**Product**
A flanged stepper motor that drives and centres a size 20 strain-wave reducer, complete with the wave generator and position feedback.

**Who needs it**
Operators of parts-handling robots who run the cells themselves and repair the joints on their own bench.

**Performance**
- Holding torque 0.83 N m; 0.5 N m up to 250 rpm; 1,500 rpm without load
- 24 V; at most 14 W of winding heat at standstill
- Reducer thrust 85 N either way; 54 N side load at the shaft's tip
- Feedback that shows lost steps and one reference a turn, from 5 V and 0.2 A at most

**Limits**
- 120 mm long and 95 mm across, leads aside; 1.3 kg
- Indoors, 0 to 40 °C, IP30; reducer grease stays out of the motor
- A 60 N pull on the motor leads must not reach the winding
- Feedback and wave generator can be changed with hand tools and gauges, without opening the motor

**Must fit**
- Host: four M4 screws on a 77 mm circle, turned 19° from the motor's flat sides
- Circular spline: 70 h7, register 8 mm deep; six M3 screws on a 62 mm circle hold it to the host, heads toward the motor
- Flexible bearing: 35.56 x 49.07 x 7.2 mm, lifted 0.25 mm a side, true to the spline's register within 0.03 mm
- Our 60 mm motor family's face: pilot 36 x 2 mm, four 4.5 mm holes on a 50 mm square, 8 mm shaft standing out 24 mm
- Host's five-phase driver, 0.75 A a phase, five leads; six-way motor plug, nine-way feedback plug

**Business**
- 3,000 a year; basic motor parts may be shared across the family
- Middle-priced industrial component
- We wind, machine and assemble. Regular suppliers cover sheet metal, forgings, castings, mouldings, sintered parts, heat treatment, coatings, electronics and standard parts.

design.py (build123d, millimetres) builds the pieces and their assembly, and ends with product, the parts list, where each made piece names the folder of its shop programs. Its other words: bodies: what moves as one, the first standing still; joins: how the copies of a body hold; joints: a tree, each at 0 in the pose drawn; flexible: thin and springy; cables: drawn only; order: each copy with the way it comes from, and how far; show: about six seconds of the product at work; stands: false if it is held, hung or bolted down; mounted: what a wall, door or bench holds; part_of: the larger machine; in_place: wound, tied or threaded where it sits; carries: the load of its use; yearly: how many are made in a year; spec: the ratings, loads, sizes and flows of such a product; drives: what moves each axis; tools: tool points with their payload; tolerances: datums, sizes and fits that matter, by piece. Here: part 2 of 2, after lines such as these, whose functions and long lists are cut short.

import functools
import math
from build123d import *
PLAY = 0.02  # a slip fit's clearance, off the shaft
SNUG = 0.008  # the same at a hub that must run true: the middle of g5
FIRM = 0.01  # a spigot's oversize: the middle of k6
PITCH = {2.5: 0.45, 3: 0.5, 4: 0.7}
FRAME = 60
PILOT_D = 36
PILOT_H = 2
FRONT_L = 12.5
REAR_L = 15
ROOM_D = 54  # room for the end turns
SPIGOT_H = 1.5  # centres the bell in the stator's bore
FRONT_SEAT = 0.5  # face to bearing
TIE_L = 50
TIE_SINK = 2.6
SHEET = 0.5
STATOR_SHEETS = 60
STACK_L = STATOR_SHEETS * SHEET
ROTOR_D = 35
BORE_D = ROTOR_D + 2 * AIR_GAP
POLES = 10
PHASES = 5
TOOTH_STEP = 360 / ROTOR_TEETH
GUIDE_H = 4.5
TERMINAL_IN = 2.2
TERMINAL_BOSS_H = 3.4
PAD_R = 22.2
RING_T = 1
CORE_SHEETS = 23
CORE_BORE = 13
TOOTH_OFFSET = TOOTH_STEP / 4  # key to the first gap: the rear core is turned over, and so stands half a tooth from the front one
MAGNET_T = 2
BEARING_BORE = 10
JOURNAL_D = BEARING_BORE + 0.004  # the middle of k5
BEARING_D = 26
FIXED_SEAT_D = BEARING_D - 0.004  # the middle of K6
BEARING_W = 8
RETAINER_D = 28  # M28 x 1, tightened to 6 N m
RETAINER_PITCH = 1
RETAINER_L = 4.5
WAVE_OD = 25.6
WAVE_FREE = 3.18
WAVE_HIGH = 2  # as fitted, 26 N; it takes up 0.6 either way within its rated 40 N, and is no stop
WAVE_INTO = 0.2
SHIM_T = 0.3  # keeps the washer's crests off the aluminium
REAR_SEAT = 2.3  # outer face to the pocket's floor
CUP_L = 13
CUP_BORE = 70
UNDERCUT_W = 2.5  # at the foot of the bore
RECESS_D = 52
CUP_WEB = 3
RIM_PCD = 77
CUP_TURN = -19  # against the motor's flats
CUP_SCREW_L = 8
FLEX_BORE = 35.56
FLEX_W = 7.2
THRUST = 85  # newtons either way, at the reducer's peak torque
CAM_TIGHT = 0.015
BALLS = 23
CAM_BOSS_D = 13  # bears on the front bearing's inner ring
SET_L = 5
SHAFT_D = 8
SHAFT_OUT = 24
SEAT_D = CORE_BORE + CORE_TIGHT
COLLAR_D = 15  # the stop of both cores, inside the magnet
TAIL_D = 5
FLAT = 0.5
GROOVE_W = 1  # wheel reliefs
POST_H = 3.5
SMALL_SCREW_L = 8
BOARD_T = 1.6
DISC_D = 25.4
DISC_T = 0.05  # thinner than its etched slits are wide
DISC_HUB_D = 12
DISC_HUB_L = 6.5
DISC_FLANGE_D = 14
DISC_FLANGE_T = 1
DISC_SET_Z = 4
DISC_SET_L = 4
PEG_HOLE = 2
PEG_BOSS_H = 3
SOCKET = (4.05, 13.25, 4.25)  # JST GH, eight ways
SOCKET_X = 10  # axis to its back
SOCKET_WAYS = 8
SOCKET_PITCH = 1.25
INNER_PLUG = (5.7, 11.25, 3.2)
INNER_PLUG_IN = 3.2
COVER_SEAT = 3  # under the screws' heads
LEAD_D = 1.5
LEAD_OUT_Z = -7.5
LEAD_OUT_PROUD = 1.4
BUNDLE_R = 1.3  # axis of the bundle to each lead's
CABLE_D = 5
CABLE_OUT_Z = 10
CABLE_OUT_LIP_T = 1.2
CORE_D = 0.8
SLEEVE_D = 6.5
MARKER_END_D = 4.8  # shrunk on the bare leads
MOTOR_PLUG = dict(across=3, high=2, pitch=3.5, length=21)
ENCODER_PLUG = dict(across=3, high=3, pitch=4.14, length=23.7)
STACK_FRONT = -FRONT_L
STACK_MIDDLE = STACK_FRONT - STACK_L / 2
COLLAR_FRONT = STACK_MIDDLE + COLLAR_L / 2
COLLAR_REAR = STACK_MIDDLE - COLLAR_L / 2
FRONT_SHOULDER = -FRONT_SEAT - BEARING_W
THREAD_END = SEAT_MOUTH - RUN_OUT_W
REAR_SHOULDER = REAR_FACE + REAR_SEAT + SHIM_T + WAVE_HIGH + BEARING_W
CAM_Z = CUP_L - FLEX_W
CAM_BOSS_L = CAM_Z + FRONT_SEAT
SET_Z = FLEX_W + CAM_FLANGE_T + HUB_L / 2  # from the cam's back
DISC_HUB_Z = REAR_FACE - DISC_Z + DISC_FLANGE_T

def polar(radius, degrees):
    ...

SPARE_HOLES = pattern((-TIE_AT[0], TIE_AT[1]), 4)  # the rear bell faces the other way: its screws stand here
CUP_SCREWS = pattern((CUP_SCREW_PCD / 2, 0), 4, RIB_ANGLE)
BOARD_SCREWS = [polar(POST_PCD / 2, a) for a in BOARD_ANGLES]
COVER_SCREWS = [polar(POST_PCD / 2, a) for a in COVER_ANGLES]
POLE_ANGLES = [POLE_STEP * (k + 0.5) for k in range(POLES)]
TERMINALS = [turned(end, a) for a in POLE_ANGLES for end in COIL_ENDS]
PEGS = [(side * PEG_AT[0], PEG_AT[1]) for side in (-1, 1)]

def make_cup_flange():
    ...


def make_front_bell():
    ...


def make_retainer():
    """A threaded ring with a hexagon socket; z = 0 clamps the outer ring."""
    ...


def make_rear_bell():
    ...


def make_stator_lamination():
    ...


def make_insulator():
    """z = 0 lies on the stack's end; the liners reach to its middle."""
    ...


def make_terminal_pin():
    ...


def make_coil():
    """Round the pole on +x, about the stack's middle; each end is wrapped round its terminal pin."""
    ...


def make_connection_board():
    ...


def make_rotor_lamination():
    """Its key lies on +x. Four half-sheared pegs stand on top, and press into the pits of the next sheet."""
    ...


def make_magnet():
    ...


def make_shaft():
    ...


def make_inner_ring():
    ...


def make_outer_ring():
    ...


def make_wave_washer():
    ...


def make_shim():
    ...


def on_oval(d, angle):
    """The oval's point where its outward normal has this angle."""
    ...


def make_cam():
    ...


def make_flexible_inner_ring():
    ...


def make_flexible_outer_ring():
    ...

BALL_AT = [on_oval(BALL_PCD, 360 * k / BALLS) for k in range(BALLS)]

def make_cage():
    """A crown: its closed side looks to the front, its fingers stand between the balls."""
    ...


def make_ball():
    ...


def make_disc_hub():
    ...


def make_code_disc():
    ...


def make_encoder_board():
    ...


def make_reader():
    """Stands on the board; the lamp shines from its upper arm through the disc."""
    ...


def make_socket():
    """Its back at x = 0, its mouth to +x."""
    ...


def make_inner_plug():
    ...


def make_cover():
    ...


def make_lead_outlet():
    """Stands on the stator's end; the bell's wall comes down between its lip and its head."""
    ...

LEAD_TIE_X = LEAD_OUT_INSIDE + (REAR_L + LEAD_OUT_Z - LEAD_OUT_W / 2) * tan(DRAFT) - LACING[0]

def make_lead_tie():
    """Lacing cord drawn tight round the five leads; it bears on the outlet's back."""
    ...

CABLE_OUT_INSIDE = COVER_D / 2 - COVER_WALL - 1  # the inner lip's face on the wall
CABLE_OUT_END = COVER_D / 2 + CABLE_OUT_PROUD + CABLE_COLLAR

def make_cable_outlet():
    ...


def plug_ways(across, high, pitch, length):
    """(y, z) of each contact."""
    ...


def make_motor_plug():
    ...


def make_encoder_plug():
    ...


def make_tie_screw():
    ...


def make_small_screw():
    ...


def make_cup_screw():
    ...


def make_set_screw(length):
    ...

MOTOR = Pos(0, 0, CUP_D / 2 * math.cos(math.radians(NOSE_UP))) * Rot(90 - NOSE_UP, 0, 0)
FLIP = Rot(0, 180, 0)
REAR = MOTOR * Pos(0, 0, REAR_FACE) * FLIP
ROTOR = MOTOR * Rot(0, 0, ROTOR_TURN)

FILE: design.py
CAM = ROTOR * Pos(0, 0, CAM_Z)
DISC_HUB = ROTOR * Pos(0, 0, DISC_HUB_Z) * Rot(180, 0, 0)
ON_BOARD = REAR * Pos(0, 0, POST_H + BOARD_T)
INNER_PLUG_AT = ON_BOARD * Pos(SOCKET_X + SOCKET[0] - INNER_PLUG_IN, 0, SOCKET[2] / 2)
MOTOR_PLUG_AT = Pos(-2.5, 187, 0) * Rot(0, 0, 207)
ENCODER_PLUG_AT = Pos(-14, 125, 0) * Rot(0, 0, 223)


def at(place, x=0.0, y=0.0, z=0.0):
    return [round(v, 3) for v in (place * Pos(x, y, z)).position]


def way(place, x=0.0, y=0.0, z=0.0):
    return [round(v, 5) for v in ((place * Pos(x, y, z)).position - place.position).normalized()]


FORWARD, BACK = way(MOTOR, z=1), way(MOTOR, z=-1)

# ---------------------------------------------------------------- wiring

BARE_LEADS = [(-38, 54, 32), (-47, 63, 31), (-56, 70, 30)]
MOTOR_SLEEVE = [(-67, 74, 28), (-75, 69, 27), (-85, 59, 25), (-93, 46, 22), (-98, 33, 18), (-99, 20, 15), (-95, 7, 13), (-88, -3, 12), (-78, -11, 11),
                (-67, -16, 11), (-55, -17, 10), (-42, -16, 7), (-30, -13, 4), (-18, -4, 3.5), (0, 3, 3.5), (22, 10, 3.5), (40, 32, 3.5), (46, 65, 3.5),
                (49, 100, 3.5), (54, 120, 3.5), (55, 134, 3.5), (52, 148, 3.5), (45, 162, 4)]
MARKER = [MOTOR_SLEEVE[-1], (34, 173, 4), (20, 183, 5), (10, 188, 5.5)]
MARKER_END = (4, 189.5, 5.5)
BARE_CABLE = [(-38, 71, 29), (-46, 80, 29), (-55, 87, 29), (-67, 91, 28)]
ENCODER_SLEEVE = [(-80, 90, 27), (-88, 83, 26), (-97, 71, 24), (-105, 59, 21), (-110, 47, 17), (-112, 35, 13), (-110, 23, 9), (-104, 11, 6), (-96, 0, 4),
                  (-85, -8, 3.5), (-74, -12, 3.5), (-63, -13, 3.5), (-52, -12, 3.5), (-38, -8, 3.5), (-22, 2, 3.5), (0, 11, 3.5), (16, 17, 5), (36, 32, 11),
                  (51, 60, 9), (56, 92, 7), (54, 106, 9), (50, 118, 11), (43, 133, 10), (35, 150, 6), (24, 159, 4), (11, 155, 5), (1, 142, 6)]

# The leads in the order of the winding's ring, which takes every second tap: blue, red, orange, green, black.
# Each: colour, tap on the connection board, radius of its way round the board, its places in the bundle from outlet to sleeve, way of the plug
LEADS = [("#1c4f9c", 108, PAD_R - LEAD_D, (216, 215, 280, 50, 72), 3),
         ("#c8324b", -36, PAD_R, (144, 140, 135, 140, 144), 5),
         ("#e08a2c", 180, PAD_R - 2 * LEAD_D, (72, 60, 0, 310, 288), 1),
         ("#3f9a62", 36, PAD_R, (0, 20, 60, 20, 0), 0),
         ("#151515", -108, PAD_R - LEAD_D, (288, 285, 225, 225, 216), 2)]
BUNDLE_SPREAD = (1.4, 1.9, 1.8, 1.3)
CORE_COLOURS = ("#e8e8e8", "#1c4f9c", "#e0c832", "#3f9a62", "#e08a2c", "#7a4a22", "#151515", "#c8324b")  # the pairs B, A and Z, then 0 V and 5 V


def heading(points, k):
    before, after = Vector(points[max(k - 1, 0)]), Vector(points[min(k + 1, len(points) - 1)])
    here = Vector(points[k])
    return sum(((b - a).normalized() for a, b in ((before, here), (here, after)) if (b - a).length), Vector()).normalized()


def run(points, first=0, last=None):
    """Points with their directions along a smooth line."""
    return [(list(points[k]), list(heading(points, k))) for k in range(len(points))][first:last]


def beside(stop, radius, angle):
    """The place of one wire in a bundle: angle 0 lies level, to the right of the way, and 90 above."""
    point, along = Vector(stop[0]), Vector(stop[1])
    level = along.cross(Vector(0, 0, 1)).normalized()
    a, b = polar(radius, angle)
    return (list(point + level * a + level.cross(along) * b), stop[1])


def stop(place, point, direction):
    return (at(place, *point), way(place, *direction))


def cable(d, finish, stops):
    return {"d": d, "finish": finish, "through": [["stator", [round(v, 2) for v in p], [round(v, 3) for v in t]] for p, t in stops]}


MOTOR_LINE = [at(REAR, FRAME / 2 + LEAD_OUT_PROUD, 0, LEAD_OUT_Z), *BARE_LEADS, *MOTOR_SLEEVE, *MARKER[1:], MARKER_END, at(MOTOR_PLUG_AT, 0, 0, 4)]
ENCODER_LINE = [at(REAR, CABLE_OUT_END, 0, CABLE_OUT_Z), *BARE_CABLE, *ENCODER_SLEEVE, at(ENCODER_PLUG_AT, -11, 0, 7)]
IN_SLEEVE = 1 + len(BARE_LEADS)


def motor_lead(k):
    """From its tap round the connection board, through tie, outlet and sleeves, into its way of the plug."""
    colour, tap, lane, twist, contact = LEADS[k]
    top, side = GUIDE_H + RING_T - REAR_L, math.copysign(1, tap)
    dz, y = polar(BUNDLE_R, twist[0])
    z = LEAD_OUT_Z + dz
    stops = [stop(REAR, (*polar(PAD_R, tap), top), (*polar(1, tap - 90 * side), 1))]
    stops += [stop(REAR, (*polar(lane, a * side), max(z, top + 1.2)), (*polar(1, (a - 90) * side), 0)) for a in range(abs(tap) - 22, 20, -20)]
    stops += [stop(REAR, (x, y, z), (1, 0, 0)) for x in (LEAD_TIE_X, FRAME / 2 + LEAD_OUT_PROUD)]
    line = run(MOTOR_LINE, 1)
    stops += [beside(s, r, a) for s, r, a in zip(line, BUNDLE_SPREAD, twist[1:])]
    stops += [beside(s, BUNDLE_R, twist[-1]) for s in line[IN_SLEEVE:-1]]
    y, z = plug_ways(**MOTOR_PLUG)[contact]
    return cable(LEAD_D, colour + " plastic", [*stops, stop(MOTOR_PLUG_AT, (3, y, z), (1, 0, 0))])


def encoder_cores(k):
    """One core's two ends: from the board's plug into the jacket, and from the jacket into the outer plug."""
    y = SOCKET_PITCH * (k - (SOCKET_WAYS - 1) / 2)
    across, high = 0.42 * (k - (SOCKET_WAYS - 1) / 2), 0.6 * (-1) ** k
    inner = [stop(INNER_PLUG_AT, (INNER_PLUG[0] - 2, y, 0), (1, 0, 0)), stop(INNER_PLUG_AT, (INNER_PLUG[0] - 0.5, y, 0), (1, 0, 0)),
             stop(REAR, (CABLE_OUT_INSIDE - CABLE_OUT_LIP_T, across, CABLE_OUT_Z + high), (1, 0, 0))]
    y, z = plug_ways(**ENCODER_PLUG)[k]
    outer = [stop(ENCODER_PLUG_AT, (-11, y / 4, 7 + (z - 7) / 4), (1, 0, 0)), stop(ENCODER_PLUG_AT, (0, y, z), (1, 0, 0)), stop(ENCODER_PLUG_AT, (3, y, z), (1, 0, 0))]
    return [cable(CORE_D, CORE_COLOURS[k] + " plastic", stops) for stops in (inner, outer)]


if __name__ == "__main__":
    stator_sheet, rotor_sheet, insulator, coil = make_stator_lamination(), make_rotor_lamination(), make_insulator(), make_coil()
    inner_ring, outer_ring, ball, terminal = make_inner_ring(), make_outer_ring(), make_ball(), make_terminal_pin()
    tie_screw, small_screw, cup_screw, cam_screw = make_tie_screw(), make_small_screw(), make_cup_screw(), make_set_screw(SET_L)
    bearing_places = [MOTOR * Pos(0, 0, FRONT_SHOULDER), MOTOR * Pos(0, 0, REAR_SHOULDER - BEARING_W)]
    assembly = Compound(children=[
        MOTOR * make_front_bell(),  # Front bell-1
        *[MOTOR * Pos(0, 0, STACK_FRONT - SHEET * (k + 1)) * stator_sheet for k in range(STATOR_SHEETS)],  # Stator lamination
        MOTOR * Pos(0, 0, STACK_FRONT) * insulator,  # Insulator-1
        REAR * Pos(0, 0, -REAR_L) * insulator,  # Insulator-2
        *[REAR * Pos(x, y, TERMINAL_BOSS_H - TERMINAL_IN - REAR_L) * terminal for x, y in TERMINALS],  # Terminal pin
        *[REAR * Pos(0, 0, -REAR_L - STACK_L / 2) * Rot(0, 0, a) * coil for a in POLE_ANGLES],  # Coil
        REAR * Pos(0, 0, GUIDE_H - REAR_L) * make_connection_board(),  # Connection board-1
        ROTOR * make_shaft(),  # Shaft-1
        *[ROTOR * Pos(0, 0, COLLAR_FRONT + SHEET * k) * rotor_sheet for k in range(CORE_SHEETS)],  # Rotor lamination
        ROTOR * Pos(0, 0, STACK_MIDDLE - MAGNET_T / 2) * make_magnet(),  # Magnet-1
        *[ROTOR * Pos(0, 0, COLLAR_REAR - SHEET * k) * Rot(180, 0, 0) * rotor_sheet for k in range(CORE_SHEETS)],  # Rotor lamination
        *[place * inner_ring for place in bearing_places],  # Bearing inner ring
        *[place * outer_ring for place in bearing_places],  # Bearing outer ring
        MOTOR * Pos(0, 0, FRONT_SHOULDER) * FLIP * make_retainer(),  # Bearing retainer with thread lock-1
        REAR * Pos(0, 0, -REAR_SEAT - SHIM_T - WAVE_HIGH - WAVE_INTO) * make_wave_washer(),  # Wave washer-1
        REAR * Pos(0, 0, -REAR_SEAT - SHIM_T) * make_shim(),  # Shim-1
        REAR * make_lead_outlet(),  # Lead outlet-1
        REAR * Pos(LEAD_TIE_X, 0, LEAD_OUT_Z) * Rot(0, 90, 0) * make_lead_tie(),  # Lead tie-1
        REAR * make_rear_bell(),  # Rear bell-1
        *[REAR * Pos(x, y, -TIE_SINK) * tie_screw for x, y in SPARE_HOLES],  # Tie screw
        DISC_HUB * make_disc_hub(),  # Disc hub-1
        DISC_HUB * Pos(0, 0, DISC_FLANGE_T) * make_code_disc(),  # Code disc-1
        DISC_HUB * Pos(TAIL_D / 2 - FLAT + DISC_SET_L, 0, DISC_SET_Z) * Rot(0, 90, 0) * make_set_screw(DISC_SET_L),  # Disc set screw with thread lock-1
        REAR * Pos(0, 0, POST_H) * make_encoder_board(),  # Encoder board-1
        ON_BOARD * make_reader(),  # Encoder reader-1
        ON_BOARD * Pos(SOCKET_X, 0, 0) * make_socket(),  # Board socket-1
        INNER_PLUG_AT * make_inner_plug(),  # Board plug-1
        *[ON_BOARD * Pos(x, y, 0) * small_screw for x, y in BOARD_SCREWS],  # Encoder screw
        REAR * make_cable_outlet(),  # Cable outlet-1
        REAR * make_cover(),  # Encoder cover-1
        *[REAR * Pos(x, y, COVER_SEAT) * small_screw for x, y in COVER_SCREWS],  # Encoder screw
        MOTOR * Rot(0, 0, CUP_TURN) * make_cup_flange(),  # Cup flange-1
        *[MOTOR * Pos(x, y, CUP_WEB) * cup_screw for x, y in CUP_SCREWS],  # Cup screw with thread lock
        CAM * make_cam(),  # Wave generator cam-1
        CAM * make_flexible_inner_ring(),  # Flexible bearing inner ring-1
        CAM * make_flexible_outer_ring(),  # Flexible bearing outer ring-1
        CAM * make_cage(),  # Flexible bearing cage-1
        *[CAM * Pos(x, y, FLEX_W / 2) * ball for x, y in BALL_AT],  # Flexible bearing ball
        *[CAM * Rot(0, 0, a) * Pos(SHAFT_D / 2 - FLAT + SET_L, 0, SET_Z) * Rot(0, 90, 0) * cam_screw for a in (0, 90)],  # Cam set screw with thread lock
        MOTOR_PLUG_AT * make_motor_plug(),  # Motor plug-1
        ENCODER_PLUG_AT * make_encoder_plug(),  # Encoder plug-1
    ])


def copies(name, count, first=1):
    return [f"{name}-{k}" for k in range(first, first + count)]


def put(what, side, travel):
    return {"put": what if isinstance(what, list) else [what], "from": side, "travel": travel}


STATOR_STACK, ROTOR_STACK, COILS = copies("Stator lamination", STATOR_SHEETS), copies("Rotor lamination", 2 * CORE_SHEETS), copies("Coil", POLES)
CORES, PINS = (ROTOR_STACK[:CORE_SHEETS], ROTOR_STACK[CORE_SHEETS:]), copies("Terminal pin", len(TERMINALS))
OVER_RELIEF = round(GROOVE_W / SHEET)
BEARING = "ball bearing 6000-2RS C3, 10 x 26 x 8, two contact seals, greased for 120 C"  # C3 keeps play on the tight, warm stainless journals
FLEXIBLE_BEARING = ["Flexible bearing inner ring-1", "Flexible bearing outer ring-1", "Flexible bearing cage-1", *copies("Flexible bearing ball", BALLS)]
FLEXIBLE = "flexible ball bearing for a size 20 wave generator, 35.56 x 49.07 x 7.2"
BLACK_PAINT = "#2b2d31 paint"


def fit(d, z, size, position=None, ra=0.8, angle=0):
    return {"at": [*polar(d / 2, angle), z], "size": size, "ra": ra, **({"position": position} if position else {})}


def level(radius, z, place, angle=90):
    return {"at": [*polar(radius, angle), z], "place": place}


def bell_fits(length, seat, floor, *more):
    """The air gap rests on these: the spigot sits in the stator's bore without play, and runs true to the bearing's seat."""
    spigot = fit(BORE_D + FIRM, -length - SPIGOT_H / 2, "js6", 0.025)
    return {"datums": [[0, -(FRAME + ROOM_D) / 4, -length], seat["at"]], "features": [seat, spigot, level(WAVE_OD / 2 - 1, -floor, 0.05), *more]}


def shaft_fits():
    """All six seats are ground in one holding between the centres."""
    seats = [(JOURNAL_D, FRONT_SHOULDER + BEARING_W / 2), (JOURNAL_D, REAR_SHOULDER - BEARING_W / 2), (SHAFT_D - SNUG, CAM_Z),
             (SEAT_D, (FRONT_SHOULDER + COLLAR_FRONT) / 2), (SEAT_D, (COLLAR_REAR + REAR_SHOULDER) / 2), (TAIL_D - SNUG, DISC_HUB_Z - DISC_FLANGE_T)]
    rounds = [fit(d, z, "js5", 0.008, 0.4, 180) for d, z in seats]
    shoulder, collar = (BEARING_BORE + CORE_BORE) / 4, (CORE_BORE + COLLAR_D) / 4
    faces = [level(shoulder, REAR_SHOULDER, 0.05), level(collar, COLLAR_FRONT, 0.05), level(collar, COLLAR_REAR, 0.05)]
    return {"general": "ISO 2768-fH", "datums": [[0, shoulder, FRONT_SHOULDER], rounds[0]["at"]], "features": rounds + faces}


def fine_thread(male, start, end):
    return [{"male": male, "d": RETAINER_D, "pitch": RETAINER_PITCH, "from": [0, 0, start], "to": [0, 0, end]}]


product = {
    "name": "Five-phase stepper motor with cup flange, wave generator and encoder",
    "yearly": 3000,
    "part_of": "strain-wave joint of a handling robot",
    "stands": False,
    "mounted": ["Cup flange-1"],
    "pieces": {
        "Cup flange": {"folder": "cup_flange", "material": "aluminium 6061-T6", "finish": "#17191c anodised aluminium"},
        "Front bell": {"folder": "front_bell", "material": "aluminium A380", "finish": BLACK_PAINT, "threads": fine_thread(False, -FRONT_L - SPIGOT_H, THREAD_END)},
        "Bearing retainer with thread lock": {"folder": "bearing_retainer", "material": "brass C360", "finish": "brass", "threads": fine_thread(True, 0, RETAINER_L)},
        "Rear bell": {"folder": "rear_bell", "material": "aluminium A380", "finish": BLACK_PAINT},
        "Encoder cover": {"folder": "encoder_cover", "material": "aluminium A380", "finish": "#23262f paint"},
        "Stator lamination": {"folder": "stator_lamination", "material": "electrical steel M400-50A", "finish": "#262724 paint"},
        "Rotor lamination": {"folder": "rotor_lamination", "material": "electrical steel M400-50A", "finish": "grey steel"},
        "Insulator": {"folder": "insulator", "material": "PA6-GF30", "finish": "#ece8dc plastic"},
        "Shaft": {"folder": "shaft", "material": "stainless steel 303", "finish": "stainless steel"},
        "Wave generator cam": {"folder": "wave_generator_cam", "material": "steel C45", "finish": "bright steel"},
        "Disc hub": {"folder": "disc_hub", "material": "brass C360", "finish": "brass"},
        "Lead outlet": {"folder": "lead_outlet", "material": "PA6", "finish": "#b9a27c plastic"},
        "Cable outlet": {"folder": "cable_outlet", "material": "rubber EPDM", "finish": "black rubber"},
        "Connection board": {"folder": "connection_board", "material": "FR4", "finish": "green"},
        "Encoder board": {"folder": "encoder_board", "material": "FR4", "finish": "green"},
        # only the wire is bought: the maker winds it on the poles
        "Coil": {"bought": "enamelled copper wire 0.29, 104 turns, 2.35 ohm", "material": "copper", "finish": "copper", "grams": 5.4},
        "Terminal pin": {"bought": "coil former pin 0.5 square x 5.5, tinned phosphor bronze", "material": "phosphor bronze", "finish": "tin", "grams": 0.012},
        "Lead tie": {"bought": "polyester lacing cord, four turns and a knot, varnished, 150 C", "material": "polyester cord", "finish": "#e2d7b8 plastic", "grams": 0.05},
        "Magnet": {"bought": "ring magnet 33 x 15.2 x 2, faces ground, magnetised along, neodymium N35SH, 150 C", "material": "neodymium", "finish": "nickel", "grams": 10},
        "Bearing inner ring": {"bought": BEARING, "material": "bearing steel", "finish": "bright steel", "grams": 5},
        "Bearing outer ring": {"bought": BEARING, "material": "bearing steel", "finish": "bright steel", "grams": 14},
        "Wave washer": {"bought": f"wave spring washer for bearing 6000, 25.6 x 21.4 x 0.3, 40 N, free height {WAVE_FREE}, 22 N/mm", "material": "spring steel", "finish": "bright steel", "grams": 0.365, "flexible": True},
        "Shim": {"bought": "shim ring 21 x 25.6 x 0.3, steel", "material": "spring steel", "finish": "bright steel", "grams": 0.4},
        "Flexible bearing inner ring": {"bought": FLEXIBLE, "material": "bearing steel", "finish": "bright steel", "grams": 8.3},
        "Flexible bearing outer ring": {"bought": FLEXIBLE, "material": "bearing steel", "finish": "bright steel", "grams": 10.7},
        "Flexible bearing cage": {"bought": FLEXIBLE, "material": "PA6", "finish": "#b59a55 plastic", "grams": 1.2},
        "Flexible bearing ball": {"bought": FLEXIBLE, "material": "bearing steel", "finish": "bright steel", "grams": 0.37},
        "Code disc": {"bought": f"encoder code disc {DISC_D} x {DISC_T}, 500 lines and index, etched stainless steel, track within 0.01 of its hole", "material": "stainless steel 304", "finish": "stainless steel", "grams": 0.16},
        "Encoder reader": {"bought": "transmissive optical encoder module with two locating pegs, 500 lines, channels A, B and Z, 5 V 30 mA, -40 to 105 C", "material": "PC", "finish": "black plastic", "grams": 1.8},
        "Board socket": {"bought": "JST GH socket SM08B-GHS-TB, 8 ways, 105 C", "material": "PA6", "finish": "white plastic", "grams": 0.3},
        "Board plug": {"bought": "JST GH plug GHR-08V-S with crimp contacts, 8 ways, 1 A, 105 C", "material": "PA6", "finish": "white plastic", "grams": 0.3},
        "Motor plug": {"bought": "wire-to-wire plug with crimp contacts, 6 ways, 3.5 mm pitch, 5 A", "material": "PA6", "finish": "#e2d7b8 plastic", "grams": 2},
        "Encoder plug": {"bought": "wire-to-wire plug with crimp contacts, 9 ways, 4.14 mm pitch", "material": "PA6", "finish": "#e2d7b8 plastic", "grams": 4},
        "Tie screw": {"bought": f"long pan head screw DIN 7985, M3 x {TIE_L}, class 8.8, with locking patch", "material": "steel", "finish": "zinc steel", "grams": 3.1,
                      "threads": [{"male": True, "d": 3, "pitch": PITCH[3], "from": [0, 0, 0], "to": [0, 0, -TIE_L]}]},
        "Encoder screw": {"bought": f"ISO7045 M2.5x{SMALL_SCREW_L}"},  # set with thread lock
        "Cup screw with thread lock": {"bought": f"ISO7380 M3x{CUP_SCREW_L}"},
        "Cam set screw with thread lock": {"bought": f"ISO4026 M3x{SET_L}"},
        "Disc set screw with thread lock": {"bought": f"ISO4026 M3x{DISC_SET_L}"},
    },
    "bodies": {
        "stator": ["Front bell-1"],
        "rotor": ["Shaft-1", *ROTOR_STACK, "Magnet-1", *copies("Bearing inner ring", 2), "Disc hub-1", "Code disc-1", "Disc set screw with thread lock-1",
                  "Wave generator cam-1", *FLEXIBLE_BEARING, *copies("Cam set screw with thread lock", 2)],
    },
    "joins": [
        *[[a, b, "glue"] for a, b in zip(STATOR_STACK, STATOR_STACK[1:])],  # bonding varnish
        # Every rotor sheet is interlocked with the next; those over a wheel relief have no other hold
        *[[core[k], core[k + 1], "press"] for core in CORES for k in range(OVER_RELIEF)],
        *[[sheet, "Shaft-1", "press"] for core in CORES for sheet in core[OVER_RELIEF:]],
        *[["Magnet-1", core[0], "glue"] for core in CORES],
        *[[ring, "Shaft-1", "press"] for ring in copies("Bearing inner ring", 2)],
        *[[coil, insulator, "tie"] for coil in COILS for insulator in copies("Insulator", 2)],
        *[[pin, "Insulator-2", "press"] for pin in PINS],
        *[[pin, other, "solder"] for k, pin in enumerate(PINS) for other in (COILS[k // 2], "Connection board-1")],
        ["Flexible bearing inner ring-1", "Wave generator cam-1", "press"],
        ["Code disc-1", "Disc hub-1", "glue"],  # epoxy, 150 C
        ["Encoder reader-1", "Encoder board-1", "solder"], ["Board socket-1", "Encoder board-1", "solder"],
        ["Board plug-1", "Board socket-1", "snap"],
    ],

    # Against the air gap of 0.07 the rotor stands 0.058 off centre at the worst. The cam stands 0.017 off the cup's register as a rule,
    #   and every unit is clocked there from its shaft: 0.03 is the limit. Both stacks are held to half a sheet in length by their count
    "tolerances": {
        "Front bell": bell_fits(FRONT_L, fit(FIXED_SEAT_D, FRONT_SHOULDER / 2, "JS6"), FRONT_SEAT, fit(PILOT_D + FIRM, PILOT_H / 2, "js6", 0.01), level(RECESS_D / 2, 0, 0.05)),
        "Rear bell": bell_fits(REAR_L, fit(BEARING_D, -REAR_L / 2, "H6"), REAR_SEAT,
                               *[{"at": [x, y, PEG_BOSS_H / 2], "d": PEG_HOLE, "size": "H7", "position": 0.04} for x, y in PEGS]),
        "Stator lamination": {"features": [fit(BORE_D, SHEET / 2, "H6", angle=90 + TOOTH_STEP / 2)]},
        "Rotor lamination": {"features": [fit(ROTOR_D, SHEET / 2, "h6", 0.01, angle=TOOTH_OFFSET + TOOTH_STEP / 2)]},  # ground on the shaft, true to its journals
        "Shaft": shaft_fits(),
        "Wave generator cam": {"general": "ISO 2768-mK", "datums": [[0, CAM_BOSS_D / 2 - 1, -CAM_BOSS_L], [SHAFT_D / 2, 0, 0]],
                               "features": [fit(SHAFT_D, 0, "H6"), *[{"at": [*on_oval(FLEX_BORE + CAM_TIGHT, a), FLEX_W / 2], "size": "js6", "position": 0.01, "ra": 0.8} for a in (0, 90, 180, 270)]]},
        "Disc hub": {"general": "ISO 2768-fH", "datums": [[0, DISC_FLANGE_D / 2 - 0.5, DISC_FLANGE_T], [-TAIL_D / 2, 0, DISC_HUB_L / 2]],
                     "features": [fit(TAIL_D, DISC_HUB_L / 2, "H6", angle=180), fit(DISC_HUB_D - PLAY, DISC_HUB_L / 2, "js6", 0.01, angle=180)]},
        "Cup flange": {"general": "ISO 2768-mK", "datums": [[0, RECESS_D / 2, 0], [PILOT_D / 2, 0, CUP_WEB / 2]],
                       "features": [fit(PILOT_D, CUP_WEB / 2, "H6"), fit(CUP_BORE, CUP_L - UNDERCUT_W, "H7", 0.01)]},
    },
    "joints": [{"name": "shaft", "type": "hinge", "on": "stator", "moves": "rotor", "at": at(MOTOR), "axis": FORWARD}],
    "drives": [{"joint": "shaft", "by": [STATOR_STACK[STATOR_SHEETS // 4], ROTOR_STACK[CORE_SHEETS // 2]], "rated": 0.5, "peak": 0.83, "speed": 9000, "brake": False}],
    "tools": [{"on": "Shaft-1", "at": at(MOTOR, z=SHAFT_OUT), "payload_kg": 5.5}],
    "carries": [{"on": ["Shaft-1"], "newtons": 54}],
    # Motor rail: the host's five-phase driver chops 24 V to 0.75 A a phase (1.5 A a lead at most). Motor plug, five AWG 22 leads,
    #   connection board, twenty terminal pins, ten coils in a ring. The host's stop circuit cuts the driver's supply; there is no brake.
    # Encoder rail: 5 V, 0.2 A at most from the host, fused on the board. Encoder plug, four AWG 28 pairs, board plug, encoder board, reader;
    #   A, B and Z return on the same cable from the line driver, each with its complement.
    "cables": [
        *[motor_lead(k) for k in range(PHASES)],
        cable(SLEEVE_D, "black rubber", run(MOTOR_LINE, IN_SLEEVE, IN_SLEEVE + len(MOTOR_SLEEVE))),
        cable(SLEEVE_D, "#ddd5c4 plastic", run(MOTOR_LINE, -len(MARKER) - 2, -2)),
        cable(MARKER_END_D, "#ddd5c4 plastic", run(MOTOR_LINE, -3, -1)),
        cable(CABLE_D, "black rubber", [stop(REAR, (CABLE_OUT_INSIDE - CABLE_OUT_LIP_T, 0, CABLE_OUT_Z), (1, 0, 0)), stop(REAR, (CABLE_OUT_END - 1, 0, CABLE_OUT_Z), (1, 0, 0)),
                                        *run(ENCODER_LINE, 1, -1), stop(ENCODER_PLUG_AT, (-11, 0, 7), (1, 0, 0))]),
        cable(SLEEVE_D, "black rubber", run(ENCODER_LINE, 1 + len(BARE_CABLE), -1)),
        *[end for k in range(SOCKET_WAYS) for end in encoder_cores(k)],
    ],
    # The stator is honed and painted as a bonded stack. Each core leaves its die as one interlocked stack and is pressed up to the collar;
    #   both are then ground on the shaft's centres. The rotor is magnetised in the closed motor.
    # The rear bell lies pocket up with shim and washer in it, and the motor is lowered into it.
    # A gauge holds the code wheel in the reader's fork while both go on, and until the hub is locked.
    # Leads and cable go in with their outlets on them
    "order": [
        {"group": "wound stator", "steps": [
            {"put": STATOR_STACK[:1]}, *[put(sheet, BACK, 5) for sheet in STATOR_STACK[1:]],
            put("Insulator-1", FORWARD, 20), put("Insulator-2", BACK, 20), put(PINS, BACK, 8),
            *[{"put": [coil], "in_place": "wound"} for coil in COILS],
            put("Connection board-1", BACK, 10)]},
        *[{"group": name, "steps": [{"put": core[:1]}, *[put(sheet, side, 2) for sheet in core[1:]]]}
          for name, core, side in zip(("front core", "rear core"), CORES, (FORWARD, BACK))],
        {"group": "rotor", "steps": [
            {"put": ["Shaft-1"]}, put("@front core", FORWARD, 55), put("Magnet-1", BACK, 55), put("@rear core", BACK, 50),
            put(["Bearing inner ring-2", "Bearing outer ring-2"], BACK, 35)]},
        {"group": "rear end", "steps": [{"put": ["Rear bell-1"]}, put("Shim-1", FORWARD, 20), put("Wave washer-1", FORWARD, 20)]},
        {"group": "code wheel", "steps": [{"put": ["Disc hub-1"]}, put("Code disc-1", BACK, 10)]},
        {"group": "encoder", "steps": [
            {"put": ["Encoder board-1"]}, put("Encoder reader-1", BACK, 10), put("Board socket-1", BACK, 10), put("@code wheel", way(REAR, y=-1), 40)]},
        {"group": "wave generator", "steps": [{"put": ["Wave generator cam-1"]}, put(FLEXIBLE_BEARING, BACK, 18)]},
        {"put": ["Front bell-1"]},
        put(["Bearing inner ring-1", "Bearing outer ring-1"], BACK, 20),
        put("Bearing retainer with thread lock-1", BACK, 10),
        put("@rotor", BACK, 45),
        put("@wound stator", BACK, 75),
        put("Lead outlet-1", BACK, 15),
        {"put": ["Lead tie-1"], "in_place": "tied"},
        put("@rear end", BACK, 40),
        put(copies("Tie screw", 4), BACK, TIE_L + 5),
        put("@encoder", BACK, 20),
        put(copies("Encoder screw", 2), BACK, 15),
        put("Disc set screw with thread lock-1", way(DISC_HUB, x=1), 10),
        put("Board plug-1", way(REAR, x=1), 20),
        put("Cable outlet-1", BACK, 20),
        put("Encoder cover-1", BACK, 30),
        put(copies("Encoder screw", 2, 3), BACK, 35),
        put("Cup flange-1", FORWARD, 30),
        put(copies("Cup screw with thread lock", 4), FORWARD, 30),
        put("@wave generator", FORWARD, 30),
        put("Cam set screw with thread lock-1", way(CAM, x=1), 10),
        put("Cam set screw with thread lock-2", way(CAM, y=1), 10),
        put(["Motor plug-1", "Encoder plug-1"], [0, 0, 1], 20),  # crimped on last, over sleeves and marker
    ],
    "show": [{"move": {"shaft": 90}, "seconds": 0.7}, {"move": {"shaft": 180}, "seconds": 0.7}, {"move": {"shaft": 270}, "seconds": 0.7},
             {"move": {"shaft": 1080}, "seconds": 2}, {"move": {"shaft": 0}, "seconds": 2}],
    "spec": {
        "grams": 1100,
        "volts": 24, "watts": 14, "ip": 30, "rpm": 1500,
        "mates": [["Cup flange-1", f"PCD {RIM_PCD}"]],
        "loads": [{"joint": "shaft", "newton_metres": 0.83}, *[{"on": "Wave generator cam-1", "newtons": THRUST, "way": side} for side in (FORWARD, BACK)]],
    },
}
